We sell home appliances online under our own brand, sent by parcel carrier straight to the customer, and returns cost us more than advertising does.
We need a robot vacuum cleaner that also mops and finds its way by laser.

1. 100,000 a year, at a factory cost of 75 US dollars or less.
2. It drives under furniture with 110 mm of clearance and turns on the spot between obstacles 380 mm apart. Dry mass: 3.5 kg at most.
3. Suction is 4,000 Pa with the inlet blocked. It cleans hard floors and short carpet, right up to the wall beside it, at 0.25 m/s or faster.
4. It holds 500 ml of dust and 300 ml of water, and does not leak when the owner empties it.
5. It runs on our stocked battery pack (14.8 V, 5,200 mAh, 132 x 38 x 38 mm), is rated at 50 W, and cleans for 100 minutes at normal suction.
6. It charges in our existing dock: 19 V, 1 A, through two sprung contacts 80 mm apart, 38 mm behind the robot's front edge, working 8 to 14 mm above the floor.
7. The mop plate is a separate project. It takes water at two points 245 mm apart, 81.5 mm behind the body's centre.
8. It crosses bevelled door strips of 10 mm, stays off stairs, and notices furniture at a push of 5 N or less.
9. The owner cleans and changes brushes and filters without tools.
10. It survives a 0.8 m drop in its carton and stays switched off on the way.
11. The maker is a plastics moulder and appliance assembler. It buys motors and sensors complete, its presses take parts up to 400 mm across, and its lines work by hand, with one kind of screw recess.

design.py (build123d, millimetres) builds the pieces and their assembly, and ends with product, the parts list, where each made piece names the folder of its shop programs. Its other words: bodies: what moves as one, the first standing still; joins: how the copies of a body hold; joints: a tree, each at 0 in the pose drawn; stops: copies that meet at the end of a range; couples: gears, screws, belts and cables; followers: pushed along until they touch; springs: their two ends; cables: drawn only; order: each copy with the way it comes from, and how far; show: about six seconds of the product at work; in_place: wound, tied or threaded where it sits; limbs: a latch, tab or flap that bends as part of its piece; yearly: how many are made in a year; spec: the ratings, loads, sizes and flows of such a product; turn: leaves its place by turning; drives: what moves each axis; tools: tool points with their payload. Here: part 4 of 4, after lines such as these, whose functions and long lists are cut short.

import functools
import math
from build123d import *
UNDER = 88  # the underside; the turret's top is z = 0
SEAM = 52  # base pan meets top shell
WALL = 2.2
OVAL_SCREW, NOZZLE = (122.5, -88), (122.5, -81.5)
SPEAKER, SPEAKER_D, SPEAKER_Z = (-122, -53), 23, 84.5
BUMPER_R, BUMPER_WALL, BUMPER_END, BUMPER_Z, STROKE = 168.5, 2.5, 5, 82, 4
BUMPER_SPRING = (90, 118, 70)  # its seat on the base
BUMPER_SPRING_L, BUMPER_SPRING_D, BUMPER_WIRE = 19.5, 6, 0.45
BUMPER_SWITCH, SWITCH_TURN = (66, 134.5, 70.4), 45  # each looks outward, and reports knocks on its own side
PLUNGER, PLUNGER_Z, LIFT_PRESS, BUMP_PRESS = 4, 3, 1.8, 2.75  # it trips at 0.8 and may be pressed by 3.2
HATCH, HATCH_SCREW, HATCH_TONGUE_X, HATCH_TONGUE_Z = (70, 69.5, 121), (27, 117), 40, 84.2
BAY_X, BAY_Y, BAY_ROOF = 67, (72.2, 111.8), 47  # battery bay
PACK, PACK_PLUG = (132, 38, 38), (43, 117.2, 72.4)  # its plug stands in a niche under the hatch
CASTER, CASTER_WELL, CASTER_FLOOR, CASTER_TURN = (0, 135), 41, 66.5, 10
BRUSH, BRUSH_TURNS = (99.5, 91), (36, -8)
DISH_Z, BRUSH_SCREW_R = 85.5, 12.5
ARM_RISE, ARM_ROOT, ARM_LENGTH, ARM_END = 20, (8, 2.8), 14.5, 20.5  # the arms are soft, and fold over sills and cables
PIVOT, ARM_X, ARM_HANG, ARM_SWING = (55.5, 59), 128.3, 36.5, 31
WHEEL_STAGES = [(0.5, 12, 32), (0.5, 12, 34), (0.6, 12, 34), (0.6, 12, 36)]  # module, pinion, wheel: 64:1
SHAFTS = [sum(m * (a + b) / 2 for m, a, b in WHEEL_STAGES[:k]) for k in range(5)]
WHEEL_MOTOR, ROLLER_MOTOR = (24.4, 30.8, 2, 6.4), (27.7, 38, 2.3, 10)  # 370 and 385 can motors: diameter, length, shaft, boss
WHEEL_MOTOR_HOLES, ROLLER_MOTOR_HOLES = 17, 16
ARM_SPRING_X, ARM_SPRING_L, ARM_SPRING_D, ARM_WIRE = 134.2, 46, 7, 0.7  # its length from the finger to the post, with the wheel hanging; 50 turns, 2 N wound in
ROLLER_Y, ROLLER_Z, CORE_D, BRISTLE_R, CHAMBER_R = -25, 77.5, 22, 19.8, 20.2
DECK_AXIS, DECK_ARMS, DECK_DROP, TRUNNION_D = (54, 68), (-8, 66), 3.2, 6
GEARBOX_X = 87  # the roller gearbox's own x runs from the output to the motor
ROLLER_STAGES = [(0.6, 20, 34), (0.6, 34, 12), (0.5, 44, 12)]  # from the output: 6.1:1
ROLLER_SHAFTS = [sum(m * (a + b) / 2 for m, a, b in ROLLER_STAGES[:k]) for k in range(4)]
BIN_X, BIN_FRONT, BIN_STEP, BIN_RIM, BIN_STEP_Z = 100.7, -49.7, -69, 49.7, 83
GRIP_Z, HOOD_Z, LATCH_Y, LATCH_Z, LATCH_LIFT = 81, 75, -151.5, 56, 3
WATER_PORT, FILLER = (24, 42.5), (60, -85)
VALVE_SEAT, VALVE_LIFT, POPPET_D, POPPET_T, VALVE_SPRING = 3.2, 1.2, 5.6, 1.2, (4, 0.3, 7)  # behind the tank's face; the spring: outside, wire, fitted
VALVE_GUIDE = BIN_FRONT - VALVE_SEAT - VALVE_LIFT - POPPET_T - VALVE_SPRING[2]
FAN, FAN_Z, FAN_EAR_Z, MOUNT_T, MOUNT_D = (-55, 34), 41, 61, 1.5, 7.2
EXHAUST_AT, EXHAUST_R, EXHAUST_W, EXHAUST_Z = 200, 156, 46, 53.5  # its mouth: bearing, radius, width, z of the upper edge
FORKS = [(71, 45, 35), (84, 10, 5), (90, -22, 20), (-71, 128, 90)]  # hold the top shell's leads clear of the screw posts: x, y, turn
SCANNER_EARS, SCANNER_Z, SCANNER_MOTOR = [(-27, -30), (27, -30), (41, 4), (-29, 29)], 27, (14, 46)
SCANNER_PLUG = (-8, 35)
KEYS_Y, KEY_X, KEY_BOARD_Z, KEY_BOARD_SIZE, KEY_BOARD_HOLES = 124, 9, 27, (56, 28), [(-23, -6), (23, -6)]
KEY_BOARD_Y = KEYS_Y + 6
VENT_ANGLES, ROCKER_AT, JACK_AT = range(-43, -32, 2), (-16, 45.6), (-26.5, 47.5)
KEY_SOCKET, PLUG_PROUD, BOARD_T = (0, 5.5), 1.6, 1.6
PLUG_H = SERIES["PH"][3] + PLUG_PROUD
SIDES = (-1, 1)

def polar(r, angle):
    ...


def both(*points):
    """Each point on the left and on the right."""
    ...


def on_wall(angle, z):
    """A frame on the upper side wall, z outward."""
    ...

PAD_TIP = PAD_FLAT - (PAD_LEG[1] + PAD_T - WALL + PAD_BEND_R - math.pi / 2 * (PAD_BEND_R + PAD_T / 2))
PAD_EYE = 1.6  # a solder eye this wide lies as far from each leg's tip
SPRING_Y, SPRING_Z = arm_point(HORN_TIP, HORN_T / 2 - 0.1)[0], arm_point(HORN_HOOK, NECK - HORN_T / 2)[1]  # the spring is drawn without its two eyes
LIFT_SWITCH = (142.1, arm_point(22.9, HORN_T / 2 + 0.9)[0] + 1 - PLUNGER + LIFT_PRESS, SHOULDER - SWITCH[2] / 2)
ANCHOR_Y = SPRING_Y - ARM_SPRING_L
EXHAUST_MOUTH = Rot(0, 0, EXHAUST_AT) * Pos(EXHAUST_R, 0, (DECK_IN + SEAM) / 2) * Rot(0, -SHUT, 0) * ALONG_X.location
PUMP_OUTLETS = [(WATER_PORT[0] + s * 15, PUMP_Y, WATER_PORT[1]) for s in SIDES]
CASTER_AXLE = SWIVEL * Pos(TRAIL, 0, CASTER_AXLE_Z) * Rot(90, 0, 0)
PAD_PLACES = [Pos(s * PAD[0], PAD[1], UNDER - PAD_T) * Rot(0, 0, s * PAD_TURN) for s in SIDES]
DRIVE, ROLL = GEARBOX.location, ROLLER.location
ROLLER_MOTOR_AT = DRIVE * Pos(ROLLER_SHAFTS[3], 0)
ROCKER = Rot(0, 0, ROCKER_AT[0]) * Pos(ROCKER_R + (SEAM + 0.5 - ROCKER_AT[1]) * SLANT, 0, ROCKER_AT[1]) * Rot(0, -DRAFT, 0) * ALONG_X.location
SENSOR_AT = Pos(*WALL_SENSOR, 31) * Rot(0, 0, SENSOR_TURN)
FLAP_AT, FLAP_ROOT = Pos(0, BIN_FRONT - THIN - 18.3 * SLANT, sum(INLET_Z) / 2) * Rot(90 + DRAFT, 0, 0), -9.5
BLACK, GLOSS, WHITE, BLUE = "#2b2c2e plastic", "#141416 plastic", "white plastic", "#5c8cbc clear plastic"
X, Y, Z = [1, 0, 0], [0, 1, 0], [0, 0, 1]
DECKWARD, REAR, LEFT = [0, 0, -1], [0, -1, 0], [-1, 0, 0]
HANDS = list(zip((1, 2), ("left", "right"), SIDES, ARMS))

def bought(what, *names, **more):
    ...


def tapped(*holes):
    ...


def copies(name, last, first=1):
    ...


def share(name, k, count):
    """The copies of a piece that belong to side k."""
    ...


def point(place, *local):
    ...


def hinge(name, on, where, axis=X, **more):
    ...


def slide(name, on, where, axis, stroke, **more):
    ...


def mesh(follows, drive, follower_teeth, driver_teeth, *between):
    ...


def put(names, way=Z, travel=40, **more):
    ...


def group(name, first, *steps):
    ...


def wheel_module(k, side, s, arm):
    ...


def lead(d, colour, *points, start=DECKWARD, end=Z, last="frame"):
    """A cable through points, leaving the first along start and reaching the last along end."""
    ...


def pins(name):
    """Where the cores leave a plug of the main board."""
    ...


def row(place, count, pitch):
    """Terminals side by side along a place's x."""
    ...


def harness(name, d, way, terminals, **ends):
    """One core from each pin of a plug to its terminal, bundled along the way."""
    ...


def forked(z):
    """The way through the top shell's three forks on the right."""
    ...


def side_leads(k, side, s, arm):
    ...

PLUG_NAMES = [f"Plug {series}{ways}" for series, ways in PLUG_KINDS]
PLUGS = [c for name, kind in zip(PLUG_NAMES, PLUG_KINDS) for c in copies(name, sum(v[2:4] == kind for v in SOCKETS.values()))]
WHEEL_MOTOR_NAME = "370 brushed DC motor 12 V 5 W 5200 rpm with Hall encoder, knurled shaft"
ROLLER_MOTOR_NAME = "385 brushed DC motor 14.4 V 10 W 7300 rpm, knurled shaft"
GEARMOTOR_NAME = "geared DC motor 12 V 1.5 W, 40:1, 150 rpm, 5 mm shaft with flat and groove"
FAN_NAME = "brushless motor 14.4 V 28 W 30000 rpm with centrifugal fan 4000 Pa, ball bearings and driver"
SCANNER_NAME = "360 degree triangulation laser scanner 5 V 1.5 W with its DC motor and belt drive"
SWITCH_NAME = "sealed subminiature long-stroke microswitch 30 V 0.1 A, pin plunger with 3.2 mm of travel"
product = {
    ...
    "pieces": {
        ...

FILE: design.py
        **bought(WHEEL_MOTOR_NAME, "Wheel armature", finish="steel", grams=17),
        **bought(ROLLER_MOTOR_NAME, "Roller motor", finish="zinc steel", grams=52, threads=tapped(*[(0, s * ROLLER_MOTOR_HOLES / 2, 0) for s in SIDES])),
        **bought(ROLLER_MOTOR_NAME, "Roller armature", finish="steel", grams=26),
        **bought(GEARMOTOR_NAME, "Brush gearmotor", finish="zinc steel", grams=52, threads=tapped(*both((BRUSH_SCREW_R, 0, DISH_Z - WALL)))),
        **bought(GEARMOTOR_NAME, "Brush shaft", finish="steel", grams=4),
        **bought(FAN_NAME, "Fan scroll", finish=BLACK, grams=125), **bought(FAN_NAME, "Fan impeller", finish=WHITE, grams=30),
        **bought(SCANNER_NAME, "Scanner base", finish=BLACK, grams=110), **bought(SCANNER_NAME, "Scanner head", finish="#5a5e64 plastic", grams=62),
        **bought(SCANNER_NAME, "Scanner pulley", finish=WHITE, grams=0.7),
        **bought("round belt 1.5 x 200", "Scanner belt", material="rubber", finish="black rubber"),  # drawn stretched onto its pulleys
        **bought(SWITCH_NAME, "Bumper switch", "Lift switch", finish=GLOSS, grams=0.6), **bought(SWITCH_NAME, "Bumper plunger", "Lift plunger", finish="red plastic", grams=0.05),
        **bought("lithium-ion battery pack 14.8 V 5200 mAh, eight 18650 cells 4S2P, with protection and thermistor", "Battery pack", finish="#2860c0 plastic", grams=400),
        **bought("diaphragm water pump 5 V 0.8 W, twin outlet", "Pump", finish=WHITE, grams=22),
        **bought("speaker 23 mm 8 ohm 1 W", "Speaker", finish="zinc steel", grams=6),
        **bought("infrared wall distance sensor 5 V", "Wall sensor", finish=GLOSS, grams=3),
        **bought("nylon bristle tuft 4 x 62", "Bristle tuft", material="PA6", finish="#94979b plastic", flexible=True),
        **bought("nylon bristle strip 9 x 150 on a flexible 3.2 mm backing", "Bristle row", material="PA6", finish="#18181a plastic", grams=3),
        **bought("pleated HEPA filter cartridge 58 x 58 x 9", "Fine filter", material="card", finish=WHITE, grams=9),
        **bought("self-adhesive foam tape 3 x 1.5", "Lid seal", material="foam", finish="#8fa9c6 foam"),
        **bought("self-adhesive foam tape 8 x 1.5", "Filter seal", material="foam", finish="#8fa9c6 foam"),
        **bought("polyester filter mesh 0.3", "Filter mesh", material="fabric", finish="#9db0c6 plastic", grams=0.4),
        **{name: {"bought": f"JST {name[5:7]} {name[7]}-way connector, header and keyed plug", "finish": WHITE, "grams": 0.6} for name in PLUG_NAMES},
        **bought("JST PH 6-way connector, header and keyed plug", "Key plug", finish=WHITE, grams=0.6),
        **bought("5-way 2.5 mm wire-to-wire connector, snap-in panel socket and keyed plug", "Battery plug", finish=WHITE, grams=1),
    },
    "bodies": {
        "frame": ["Base pan-1"],
        **{name: members for k, side, s, arm in HANDS for name, members in {
            f"{side} arm": [f"Arm case {side}-1", f"Arm plate {side}-1", f"Wheel motor-{k}", f"Axle bush-{k}", *share("Gear pin", k, 3), *share("Arm screw", k, 3), *share("Wheel motor screw", k, 2)],
            f"{side} wheel": [f"Axle-{k}", f"Output gear-{k}", f"Axle clip-{k}", f"Wheel hub-{k}", f"Tyre-{k}"],
            f"{side} third gear": [f"Third gear-{k}"], f"{side} second gear": [f"Second gear-{k}"], f"{side} first gear": [f"First gear-{k}"],
            f"{side} rotor": [f"Wheel armature-{k}", f"Motor pinion-{k}"],
            f"{side} lift switch": [f"Lift plunger-{k}"], f"{side} bumper switch": [f"Bumper plunger-{k}"],
            f"{side} brush": [f"Brush shaft-{k}", f"Shaft ring-{k}", f"Brush core-{k}", f"Brush hub-{k}", *share("Bristle tuft", k, 3)]}.items()},
        "caster": ["Caster body-1", "Caster stem-1", "Stem clip-1", "Caster pin-1"],
        "caster roller": ["Caster roller-1"],
        "brush deck": ["Roller housing-1", "Inlet seal-1", "Roller gearbox-1", "Gearbox cover-1", "Roller motor-1", *copies("Roller gear pin", 2), *copies("Bearing outer ring", 2), "End cap-1",
                       *copies("Gearbox screw", 2), *copies("Cover screw", 3), *copies("Roller motor screw", 2),
                       "Roller guard-1", "Scraper-1", "Clamp strip-1", *copies("Strip screw", 4), *copies("Felt pad", 3)],
        "roller": ["Roller core-1", *copies("Bristle row", 4), "Drive plug-1", "Idle plug-1", "Roller socket-1", *copies("Bearing inner ring", 2)],  # the square slips out of the socket by hand
        "roller idler": ["Roller idler-1"], "roller cluster": ["Roller cluster-1"], "roller rotor": ["Roller armature-1", "Roller pinion-1"],
        "fan": ["Fan impeller-1"], "scanner": ["Scanner head-1"], "scanner rotor": ["Scanner pulley-1"],
        "bumper": ["Bumper-1", "Bumper window-1", "Bumper trim-1", *copies("Trim screw", 6)],
        "bin": ["Bin body-1", "Inlet flap-1", "Tank shell-1", "Tank floor-1", "Lid seal-1", "Filler plug-1", "Water valve-1", "Valve spring-1", "Fine filter-1", "Filter seal-1", "Filter sponge-1", "Filter mesh-1", "Mesh frame-1", "Latch spring-1"],
        "latch": ["Latch-1", "Latch screw-1"], "valve": ["Valve poppet-1"],
    },
    "joins": [
        *[[a, b, "glue"] for a, b in [("Trim panel-1", "Top shell-1"), ("Bumper window-1", "Bumper-1"), ("Speaker-1", "Base pan-1"), ("Inlet flap-1", "Bin body-1"), ("Filter mesh-1", "Mesh frame-1")]],
        # self-adhesive foam and felt
        *[[a, b, "glue"] for a, b in [("Inlet seal-1", "Roller housing-1"), ("Outlet seal-1", "Fan duct-1"), ("Fan seal-1", "Fan duct-1"), ("Exhaust seal-1", "Exhaust duct-1"),
                                      ("Exhaust foam-1", "Exhaust duct-1"), ("Lid seal-1", "Tank floor-1"), ("Filter seal-1", "Fine filter-1")]],
        *[[c, "Clamp strip-1", "glue"] for c in copies("Felt pad", 3)],
        *[[c, "Base pan-1", "stake"] for c in copies("Charging pad", 2)],
        *[[c, "Roller core-1", "press"] for c in copies("Bristle row", 4)],
        *[[c, "Main board-1", "solder"] for c in PLUGS], ["Key plug-1", "Key board-1", "solder"],
        ["Tank floor-1", "Tank shell-1", "weld"],  # ultrasonic
        ["Roller guard-1", "Roller housing-1", "snap"], ["Power switch-1", "Top shell-1", "snap"], ["Battery plug-1", "Base pan-1", "snap"], ["Stem clip-1", "Caster stem-1", "snap"],
        *[[a, b, "press"] for a, b in [("Caster stem-1", "Caster body-1"), ("Caster pin-1", "Caster body-1"), ("Roller pinion-1", "Roller armature-1"),
                                       ("Roller gear pin-1", "Roller gearbox-1"), ("Roller gear pin-2", "Roller gearbox-1"), ("Drive plug-1", "Roller core-1"), ("Idle plug-1", "Roller core-1"),
                                       ("Bearing inner ring-1", "Roller socket-1"), ("Bearing outer ring-1", "Gearbox cover-1"), ("Bearing inner ring-2", "Idle plug-1"), ("Bearing outer ring-2", "End cap-1"),
                                       ("Water valve-1", "Tank shell-1")]],
        # soft grips that a hand pulls apart, to empty, clean and fill
        *[[a, b, "press"] for a, b in [("Lid seal-1", "Bin body-1"), ("Filter seal-1", "Tank shell-1"), ("Mesh frame-1", "Tank floor-1"), ("Filler plug-1", "Tank shell-1"),
                                       ("Shaft ring-1", "Brush core-1"), ("Shaft ring-2", "Brush core-2")]],
        *[join for k, side, s, arm in HANDS for join in [
            *[[pin, f"Arm plate {side}-1", "press"] for pin in share("Gear pin", k, 3) + [f"Axle bush-{k}"]],
            [f"Motor pinion-{k}", f"Wheel armature-{k}", "press"], [f"Output gear-{k}", f"Axle-{k}", "press"], [f"Axle clip-{k}", f"Axle-{k}", "snap"],
            [f"Wheel hub-{k}", f"Axle-{k}", "overmould"], [f"Tyre-{k}", f"Wheel hub-{k}", "overmould"],
            [f"Lift switch-{k}", f"Wheel housing {side}-1", "press"], [f"Bumper switch-{k}", "Base pan-1", "press"],
            *[[f"Brush hub-{k}", insert, "overmould"] for insert in [f"Brush core-{k}", *share("Bristle tuft", k, 3)]]]],
    ],
    "joints": [
        *[joint for k, side, s, arm in HANDS for joint in [
            hinge(f"{side} arm", "frame", point(arm, 0, 0, 0), range=[0, ARM_SWING]),
            *[hinge(f"{side} {name}", f"{side} arm", point(arm, x, 0, 0)) for name, x in zip(("rotor", "first gear", "second gear", "third gear", "wheel"), SHAFTS)],
            hinge(f"{side} brush", "frame", [s * BRUSH[0], BRUSH[1], DISH_Z], Z),
            slide(f"{side} lift switch", "frame", [s * LIFT_SWITCH[0], *LIFT_SWITCH[1:]], Y, LIFT_PRESS),
            slide(f"{side} bumper switch", "frame", [s * BUMPER_SWITCH[0], *BUMPER_SWITCH[1:]], [*polar(-1, 90 - s * SWITCH_TURN), 0], BUMP_PRESS)]],
        hinge("caster", "frame", [*CASTER, CASTER_FLOOR], Z),
        hinge("caster roller", "caster", point(CASTER_AXLE, 0, 0, 0), [*polar(1, CASTER_TURN + 90), 0]),
        hinge("brush deck", "frame", [0, *DECK_AXIS], LEFT, range=[0, DECK_DROP], holds_by="load"),
        *[hinge(name, "brush deck", point(DRIVE, x, 0, 0)) for name, x in zip(("roller", "roller idler", "roller cluster", "roller rotor"), ROLLER_SHAFTS)],
        hinge("fan", "frame", [*FAN, FAN_EAR_Z], Z),
        hinge("scanner", "frame", [0, 0, SCANNER_Z], Z),
        hinge("scanner rotor", "frame", [*SCANNER_MOTOR, SCANNER_Z], Z),
        slide("bumper", "frame", [0, BUMPER_R, BUMPER_Z], REAR, STROKE),
        slide("bin", "frame", [0, -100, BIN_RIM], REAR, 120, comes_out=True, after={"latch": LATCH_LIFT}),
        slide("latch", "bin", [0, LATCH_Y, 70], Z, LATCH_LIFT),
        slide("valve", "bin", [WATER_PORT[0], VALVE_GUIDE, WATER_PORT[1]], Y, VALVE_LIFT),
    ],
    "limbs": [{"name": "inlet flap", "of": "Inlet flap-1", "box": [[-40, FLAP_ROOT, -1], [40, 20, 1]], "at": point(FLAP_AT, 0, FLAP_ROOT, 0), "axis": X, "range": [0, 50]}],
    "stops": [
        *[{"joint": f"{side} arm", "at": angle, "between": [f"Arm case {side}-1", f"Wheel housing {side}-1"]} for k, side, s, arm in HANDS for angle in (0, ARM_SWING)],
        *[{"joint": "bumper", "at": mm, "between": ["Bumper trim-1", "Base pan-1"]} for mm in (0, STROKE)],
        {"joint": "brush deck", "at": 0, "between": ["Roller housing-1", "Deck stop-1"]}, {"joint": "brush deck", "at": DECK_DROP, "between": ["Roller housing-1", "Base pan-1"]},
        {"joint": "valve", "at": VALVE_LIFT, "between": ["Valve poppet-1", "Water valve-1"]},
        {"joint": "latch", "at": 0, "between": ["Latch screw-1", "Bin body-1"]}, {"joint": "latch", "at": LATCH_LIFT, "between": ["Latch-1", "Bin body-1"]},
    ],
    "couples": [
        *[mesh(f"{side} {a}", f"{side} {b}", pinion_teeth, wheel_teeth, f"{pinion_of}-{k}", f"{wheel_of}-{k}") for k, side, s, arm in HANDS
          for (a, b, pinion_of, wheel_of), (_, pinion_teeth, wheel_teeth) in zip(
            [("third gear", "wheel", "Third gear", "Output gear"), ("second gear", "third gear", "Second gear", "Third gear"),
             ("first gear", "second gear", "First gear", "Second gear"), ("rotor", "first gear", "Motor pinion", "First gear")], WHEEL_STAGES[::-1])],
        mesh("roller idler", "roller", *ROLLER_STAGES[0][:0:-1], "Roller idler-1", "Roller socket-1"),
        mesh("roller cluster", "roller idler", *ROLLER_STAGES[1][:0:-1], "Roller cluster-1", "Roller idler-1"),
        mesh("roller rotor", "roller cluster", *ROLLER_STAGES[2][:0:-1], "Roller pinion-1", "Roller cluster-1"),
        {"follows": "scanner rotor", "drive": "scanner", "between": ["Scanner pulley-1", "Scanner head-1"], "belt": "Scanner belt-1"},
    ],
    "followers": [
        *[f for k, side, s, arm in HANDS for f in [
            {"joint": f"{side} lift switch", "between": [f"Lift plunger-{k}", f"Arm case {side}-1"], "toward": 1},
            {"joint": f"{side} bumper switch", "between": [f"Bumper plunger-{k}", "Bumper-1"], "toward": -1}]],
        {"joint": "valve", "between": ["Valve poppet-1", "Pump-1"], "toward": 1},
    ],
    "springs": [
        *[spring for k, side, s, arm in HANDS for spring in [
            {"copy": f"Arm spring-{k}", "from": [f"{side} arm", [s * ARM_SPRING_X, SPRING_Y, SPRING_Z]], "to": ["frame", [s * ARM_SPRING_X, ANCHOR_Y, SPRING_Z]]},
            {"copy": f"Bumper spring-{k}", "from": ["frame", [s * BUMPER_SPRING[0], *BUMPER_SPRING[1:]]],
             "to": ["bumper", [s * BUMPER_SPRING[0], BUMPER_SPRING[1] + BUMPER_SPRING_L, BUMPER_SPRING[2]]]}]],
        {"copy": "Latch spring-1", "from": ["latch", [0, LATCH_Y, 58]], "to": ["bin", [0, LATCH_Y, 72]]},
        {"copy": "Valve spring-1", "from": ["valve", [WATER_PORT[0], VALVE_GUIDE + VALVE_SPRING[2], WATER_PORT[1]]], "to": ["bin", [WATER_PORT[0], VALVE_GUIDE, WATER_PORT[1]]]},
    ],
    "drives": [
        *[drive for k, side, s, arm in HANDS for drive in [
            {"joint": f"{side} wheel", "by": [f"Wheel motor-{k}", f"Wheel armature-{k}"], "rated": 0.2, "peak": 0.6, "speed": 486},
            {"joint": f"{side} brush", "by": [f"Brush gearmotor-{k}", f"Brush shaft-{k}"], "rated": 0.04, "peak": 0.12, "speed": 900}]],
        {"joint": "roller", "by": ["Roller motor-1", "Roller armature-1"], "rated": 0.05, "peak": 0.2, "speed": 7200},
        {"joint": "fan", "by": ["Fan scroll-1", "Fan impeller-1"], "rated": 0.006, "peak": 0.012, "speed": 180000},
        {"joint": "scanner", "by": ["Scanner base-1", "Scanner pulley-1"], "rated": 0.004, "peak": 0.015, "speed": 1800},
    ],
    "tools": [{"on": "Bin body-1", "at": [0, -100, SEAM], "payload_kg": 0.35}],
    # Rails: VBAT 14.8 V 3.4 A, from the pack through a slow 5 A fuse and the power switch, on two 3 A contacts a pole; the processor slows the fan while a stall lasts.
    # 19 V 1 A in, from the pads or the socket through a diode each and a 2 A fuse, to the charger chip (0.9 A, 16.8 V), which also wakes a flat pack.
    # 5 V 1.4 A by a step-down converter from VBAT or 19 V, which stops at 12 V; 3.3 V 0.5 A from 5 V.
    # VBAT: wheel motors (an H-bridge each, limited to 0.8 A, 5-way lead with the Hall encoder), roller motor (H-bridge, 2.5 A peak, XH lead),
    # side brushes (a low-side switch and shunt each, 0.4 A), fan (its own driver, 2.3 A on an EH lead, with speed input and tacho). The 12 V motors are chopped to their voltage.
    # 5 V: scanner and its motor switch, pump switch, wall sensor, amplifier and speaker. 3.3 V: mapping computer, motor processor, gyroscope, pulsed cliff boards, keys, dock receivers.
    # Lift and bumper switches go to the motor processor, which stops all drivers when a wheel hangs; the power switch cuts VBAT.
    "cables": [
        *[cable for hand in HANDS for cable in side_leads(*hand)],
        *harness("battery", 1.3, [(27, 63, 26), (37, 59, 37), (43.5, 70, 42.4), (43.5, 90, 42.4), (43.5, 111, 42.2), (43, 119, 50)], row(Pos(*PACK_PLUG) * Pos(0, 0, -WALL - 1.2), 5, 2.5)),
        *[lead(1.3, f"{colour} plastic", (x, y, z), (x, y - 2.8, z + 3.6), (x, BAY_Y[1] - 4, z + 3), start=Z, end=REAR)  # the pack's own lead
          for (x, y, z), colour in zip(row(Pos(*PACK_PLUG) * Pos(0, 0, PLUG_H), 5, 2.5), ("red", "red", "yellow", "black", "black"))],
        *harness("roller", 1.3, [(17, 66, 25), (36, 52, 28), (36, 24, 38)], row(ROLLER_MOTOR_AT * Pos(0, 0, -ROLLER_MOTOR[1] - 3), 2, ROLLER_MOTOR[0] - 6), end=X, last="brush deck"),
        *harness("pump", 1, [(-3, 65, 25.5), (-3, 56, 38), (4, 24, 42), (20, 2, 42.5)], row(Pos(WATER_PORT[0], -12, WATER_PORT[1]), 2, 6), end=REAR),
        *harness("fan", 1.2, [(-43, 66, 25.5), (-24, 58, 28), (-16, 42, 36), (-13, 36, 55), (-20, 34, 69)], row(Pos(FAN[0] + 23, FAN[1], 70.5) * Rot(0, 0, 90), 4, 2), end=LEFT),
        *harness("speaker", 0.9, [(-69, 66, 25.5), (-85, 56, 33), (-89, 44, 48), (-86, 37, 63), (-83, 27, 67), (-88, 12, 66), (-95, -18, 64), (-98, -37, 63), (-113, -47, 66)],
                 row(Pos(*SPEAKER, SPEAKER_Z - 6), 2, 6)),
        lead(1.2, "red plastic", pins("pads")[0], (34, 128, 25), (32, 135, 42), point(PAD_PLACES[1], -PAD_TIP - PAD_EYE, 0, -WALL)),
        lead(1.2, "black plastic", pins("pads")[1], (32.5, 128, 25.5), (30, 137, 40), (0, 142, 47), (-28, 136, 58), point(PAD_PLACES[0], PAD_TIP + PAD_EYE, 0, -WALL)),
        # the top shell's five leads each hang in a loop, so that they are plugged with the shell held 100 mm open
        *harness("scanner", 1, [(-12, 65, 25.5), (-8, 61, 40), (1, 62, 68), (13, 54, 76), (17, 40, 72), (2, 33, 56)], row(Pos(*SCANNER_PLUG, SCANNER_Z + 7.5), 5, 2), end=DECKWARD),
        *harness("switch", 1.3, [(43, 65, 25.5), (47, 61, 38), (45, 58, 64), (52, 57, 75), (59, 57, 64), (60, 58, 38), (64, 54, 27.5), *forked(25), (100, -38, 30), (118, -40, 42)],
                 [point(ROCKER, x, y, -17.1) for x in (-3.5, 3.5) for y in (-1.2, 1.2)], end=X),
        *harness("jack", 1.2, [(52, 66, 25.5), (52, 64, 38), (48, 64, 64), (54, 64, 75), (60, 64, 64), (63, 60, 40), *forked(28.5), (99, -38, 36), (110, -45, 46), (124, -60, 48)],
                 row(on_wall(*JACK_AT).location * Pos(0, 0, -13), 2, 4), end=[*polar(1, JACK_AT[0]), 0]),
        *harness("wall", 0.9, [(-39, 127, 25.5), (-47, 131, 38), (-45, 122, 66), (-52, 119, 76), (-58, 120, 62), (-57, 128, 42), (-61, 127, 30), (*FORKS[3][:2], 26), (-81, 126, 33), (-86, 121, 46)],
                 row(SENSOR_AT * Pos(0, 7, 8), 3, 2), end=DECKWARD),
        *harness("keys", 0.9, [(-27, 112, 25.5), (-32, 124, 26), (-33, 131, 38), (-38, 123, 66), (-31, 120, 77), (-25, 120, 62), (-12, 128, 48)],
                 row(Pos(KEY_SOCKET[0], KEY_BOARD_Y + KEY_SOCKET[1], KEY_BOARD_Z + BOARD_T + PLUG_H), 6, 2), end=DECKWARD),
        # silicone water hoses 2.5 x 4, pushed over the stubs, from the pump to the drip nozzles
        lead(4, "clear", PUMP_OUTLETS[1], (62, -36, 42), (90, -39, 42), (108, -44, 40), (118, -68, 33), (*NOZZLE, SEAM - 7), start=X),
        lead(4, "clear", PUMP_OUTLETS[0], (-20, -36, 43), (-66, -39, 46), (-87, -41, 57), (-104, -42, 57.5), (-110, -58, 56), (-110, -69, 43), (-116, -76, 34),
             (-NOZZLE[0], NOZZLE[1], SEAM - 7), start=LEFT),
    ],
    "order": [
        {"put": ["Base pan-1"]},
        put(copies("Charging pad", 2)), put(copies("Cliff window", 8), DECKWARD, 50), put(copies("Cliff board", 4), DECKWARD, 50), put(copies("Cliff screw", 4), DECKWARD, 50),
        put("Speaker-1", DECKWARD, 50), put("Battery plug-1", DECKWARD, 50),
        *[put([f"Bumper switch-{k}", f"Bumper plunger-{k}"], DECKWARD) for k in (1, 2)],
        group("caster", "Caster body-1", put("Caster stem-1", DECKWARD), put("Caster roller-1"), put("Caster pin-1", [*polar(1, CASTER_TURN + 90), 0])),
        put("@caster", Z, 50), put("Stem clip-1", [*polar(-1, CASTER_TURN), 0], 10),
        *[put([f"Brush gearmotor-{k}", f"Brush shaft-{k}"], DECKWARD, 60) for k in (1, 2)], put(copies("Gearmotor screw", 4)),
        group("gearbox cover", "Gearbox cover-1", put(["Bearing inner ring-1", "Bearing outer ring-1"], LEFT)),
        group("roller drive", "Roller gearbox-1", put(copies("Roller gear pin", 2), X), put(["Roller motor-1", "Roller armature-1"], LEFT), put(copies("Roller motor screw", 2), X),
              put("Roller pinion-1", X), put("Roller cluster-1", X), put("Roller socket-1", X), put("Roller idler-1", X), put("@gearbox cover", X), put(copies("Cover screw", 3), X)),
        group("roller unit", "Roller housing-1", put("@roller drive", X, 60), put(copies("Gearbox screw", 2), X), put("Inlet seal-1", REAR)),
        put("@roller unit", DECKWARD, 70), put("Deck stop-1", DECKWARD, 50), put("Stop screw-1"), put(copies("Deck screw", 3), DECKWARD, 50),
        put("Pump-1", DECKWARD), put(copies("Pump screw", 2), DECKWARD),
        *[step for hand in HANDS for step in wheel_module(*hand)],
        group("fan", ["Fan scroll-1", "Fan impeller-1"], put(copies("Fan mount", 3)), put(copies("Fan mount", 6, 4), DECKWARD)),
        put("@fan", DECKWARD, 60), put(copies("Fan screw", 3), DECKWARD),
        group("main board", "Main board-1", put(PLUGS, DECKWARD)), put("@main board", DECKWARD), put(copies("Board screw", 4), DECKWARD),
        group("scanner", ["Scanner base-1", "Scanner head-1", "Scanner pulley-1"], {"put": ["Scanner belt-1"], "in_place": "wound"}),  # the scanner comes with its belt stretched on
        group("duct", "Fan duct-1", put("Fan seal-1"), put("Outlet seal-1", REAR)),
        group("exhaust", "Exhaust duct-1", put("Exhaust seal-1"), put("Exhaust foam-1", [*polar(1, EXHAUST_AT), 0])),
        group("key board", "Key board-1", put("Key plug-1")),
        group("top", "Top shell-1", put("Trim panel-1", DECKWARD), put("Turret guard-1", DECKWARD), put(copies("Turret screw", 3)), put("@scanner", Z, 60), put(copies("Scanner screw", 4)),
              put("@duct"), put(copies("Duct screw", 3)), put("@exhaust"), put(copies("Exhaust screw", 2)),
              put("Keypad-1"), put("@key board"), put(copies("Key board screw", 2)), put("Wall sensor-1"), put("Sensor screw-1"),
              put("Power switch-1", [*polar(1, ROCKER_AT[0]), 0]), put("Charging socket-1", [*polar(1, JACK_AT[0]), 0]), put("Socket nut-1", [*polar(-1, JACK_AT[0]), 0], 12)),
        group("filter", "Fine filter-1", put("Filter seal-1")),
        group("poppet", "Valve poppet-1", put("Valve spring-1", REAR)),
        group("tank", "Tank shell-1", put("@poppet"), put("Tank floor-1"), put("Lid seal-1"), put("Water valve-1", Y), put("Filler plug-1", DECKWARD),
              put("@filter"), put("Filter sponge-1"), put("Filter mesh-1"), put("Mesh frame-1")),
        group("bin", "Bin body-1", put("Inlet flap-1", DECKWARD), put("Latch spring-1", DECKWARD), put("Latch-1", DECKWARD, 60), put("Latch screw-1"), put("@tank", DECKWARD, 50)),
        put("@bin", REAR, 130), put("@top", DECKWARD, 70), put(copies("Case screw", 8), Z, 50),
        put(copies("Bumper spring", 2), Y),
        group("bumper", "Bumper-1", put("Bumper window-1", REAR)), put("@bumper", Y, 170), put("Bumper trim-1"), put(copies("Trim screw", 6)),
        group("end cap", "End cap-1", put(["Bearing inner ring-2", "Bearing outer ring-2"], X)),
        group("roller", "Roller core-1", *[put(f"Bristle row-{k + 1}", [0, *polar(1, 90 * k - 45)]) for k in range(4)], put("Drive plug-1", X), put("Idle plug-1", LEFT), put("@end cap", LEFT)),
        {"put": ["@roller"], "turn": {"at": [GEARBOX_X - 2, ROLLER_Y, ROLLER_Z], "axis": Y, "angle": 7}, "path": [[-6, 0, 0.7], [0, 0, 40]]},
        group("guard", "Roller guard-1", put("Scraper-1"), put("Clamp strip-1"), put(copies("Strip screw", 4)), put(copies("Felt pad", 3))),
        put("@guard"),
        put(["Cover plate left-1", "Cover plate right-1"]), put(copies("Plate screw", 4)),
        put("Battery pack-1", Z, 50), put("Battery hatch-1", [0, 0.87, 0.5], 30, turn={"at": [0, HATCH[1], UNDER], "axis": X, "angle": 25}), put(copies("Hatch screw", 2)),
        put(copies("Felt washer", 2)), put(copies("Shaft ring", 2)),
        *[step for k in (1, 2) for step in [
            group(f"brush {k}", f"Brush core-{k}", put(f"Brush hub-{k}"),
                  *[put(tuft, [*polar(1, BRUSH_TURNS[k - 1] + 120 * n), math.tan(math.radians(ARM_RISE))]) for n, tuft in enumerate(share("Bristle tuft", k, 3))]),
            put(f"@brush {k}")]],
    ],
    "show": [
        {"move": {"left arm": ARM_SWING, "right arm": ARM_SWING, "brush deck": 2, "scanner": 360, "fan": 1440, "inlet flap": 50}, "seconds": 1},
        {"move": {"left wheel": 540, "right wheel": 540, "left brush": -720, "right brush": 720, "roller": 1800, "fan": 5760, "scanner": 1440, "caster roller": 1080, "caster": -100}, "seconds": 2, "steady": True},
        {"move": {"bumper": STROKE, "left brush": -900, "right brush": 900, "roller": 2160, "scanner": 1620}, "seconds": 0.4},
        {"move": {"bumper": 0, "left wheel": 300, "right wheel": 780, "left brush": -1440, "right brush": 1440, "roller": 3240, "fan": 8640, "scanner": 2160, "caster": 0}, "seconds": 1.2},
        {"move": {"latch": LATCH_LIFT, "left arm": 0, "right arm": 0, "brush deck": 0, "inlet flap": 0}, "seconds": 0.5},
        {"move": {"bin": 40}, "seconds": 0.7}, {"move": {"bin": 0}, "seconds": 0.6}, {"move": {"latch": 0}, "seconds": 0.2},
    ],
    "spec": {"grams": 3100,
             "volts": 14.8, "watts": 50,
             "flows": [{"of": "air", "bar": 0.04, "in": [0, -42, 66], "out": point(EXHAUST_MOUTH, 0, 0, -3), "open": {"inlet flap": 50}},
                       {"of": "water", "bar": 0.01, "in": [30, -90, 36], "out": [WATER_PORT[0], -45, WATER_PORT[1]], "open": {"valve": 0}, "shut": {"valve": VALVE_LIFT}, "bore": 1}]},
}
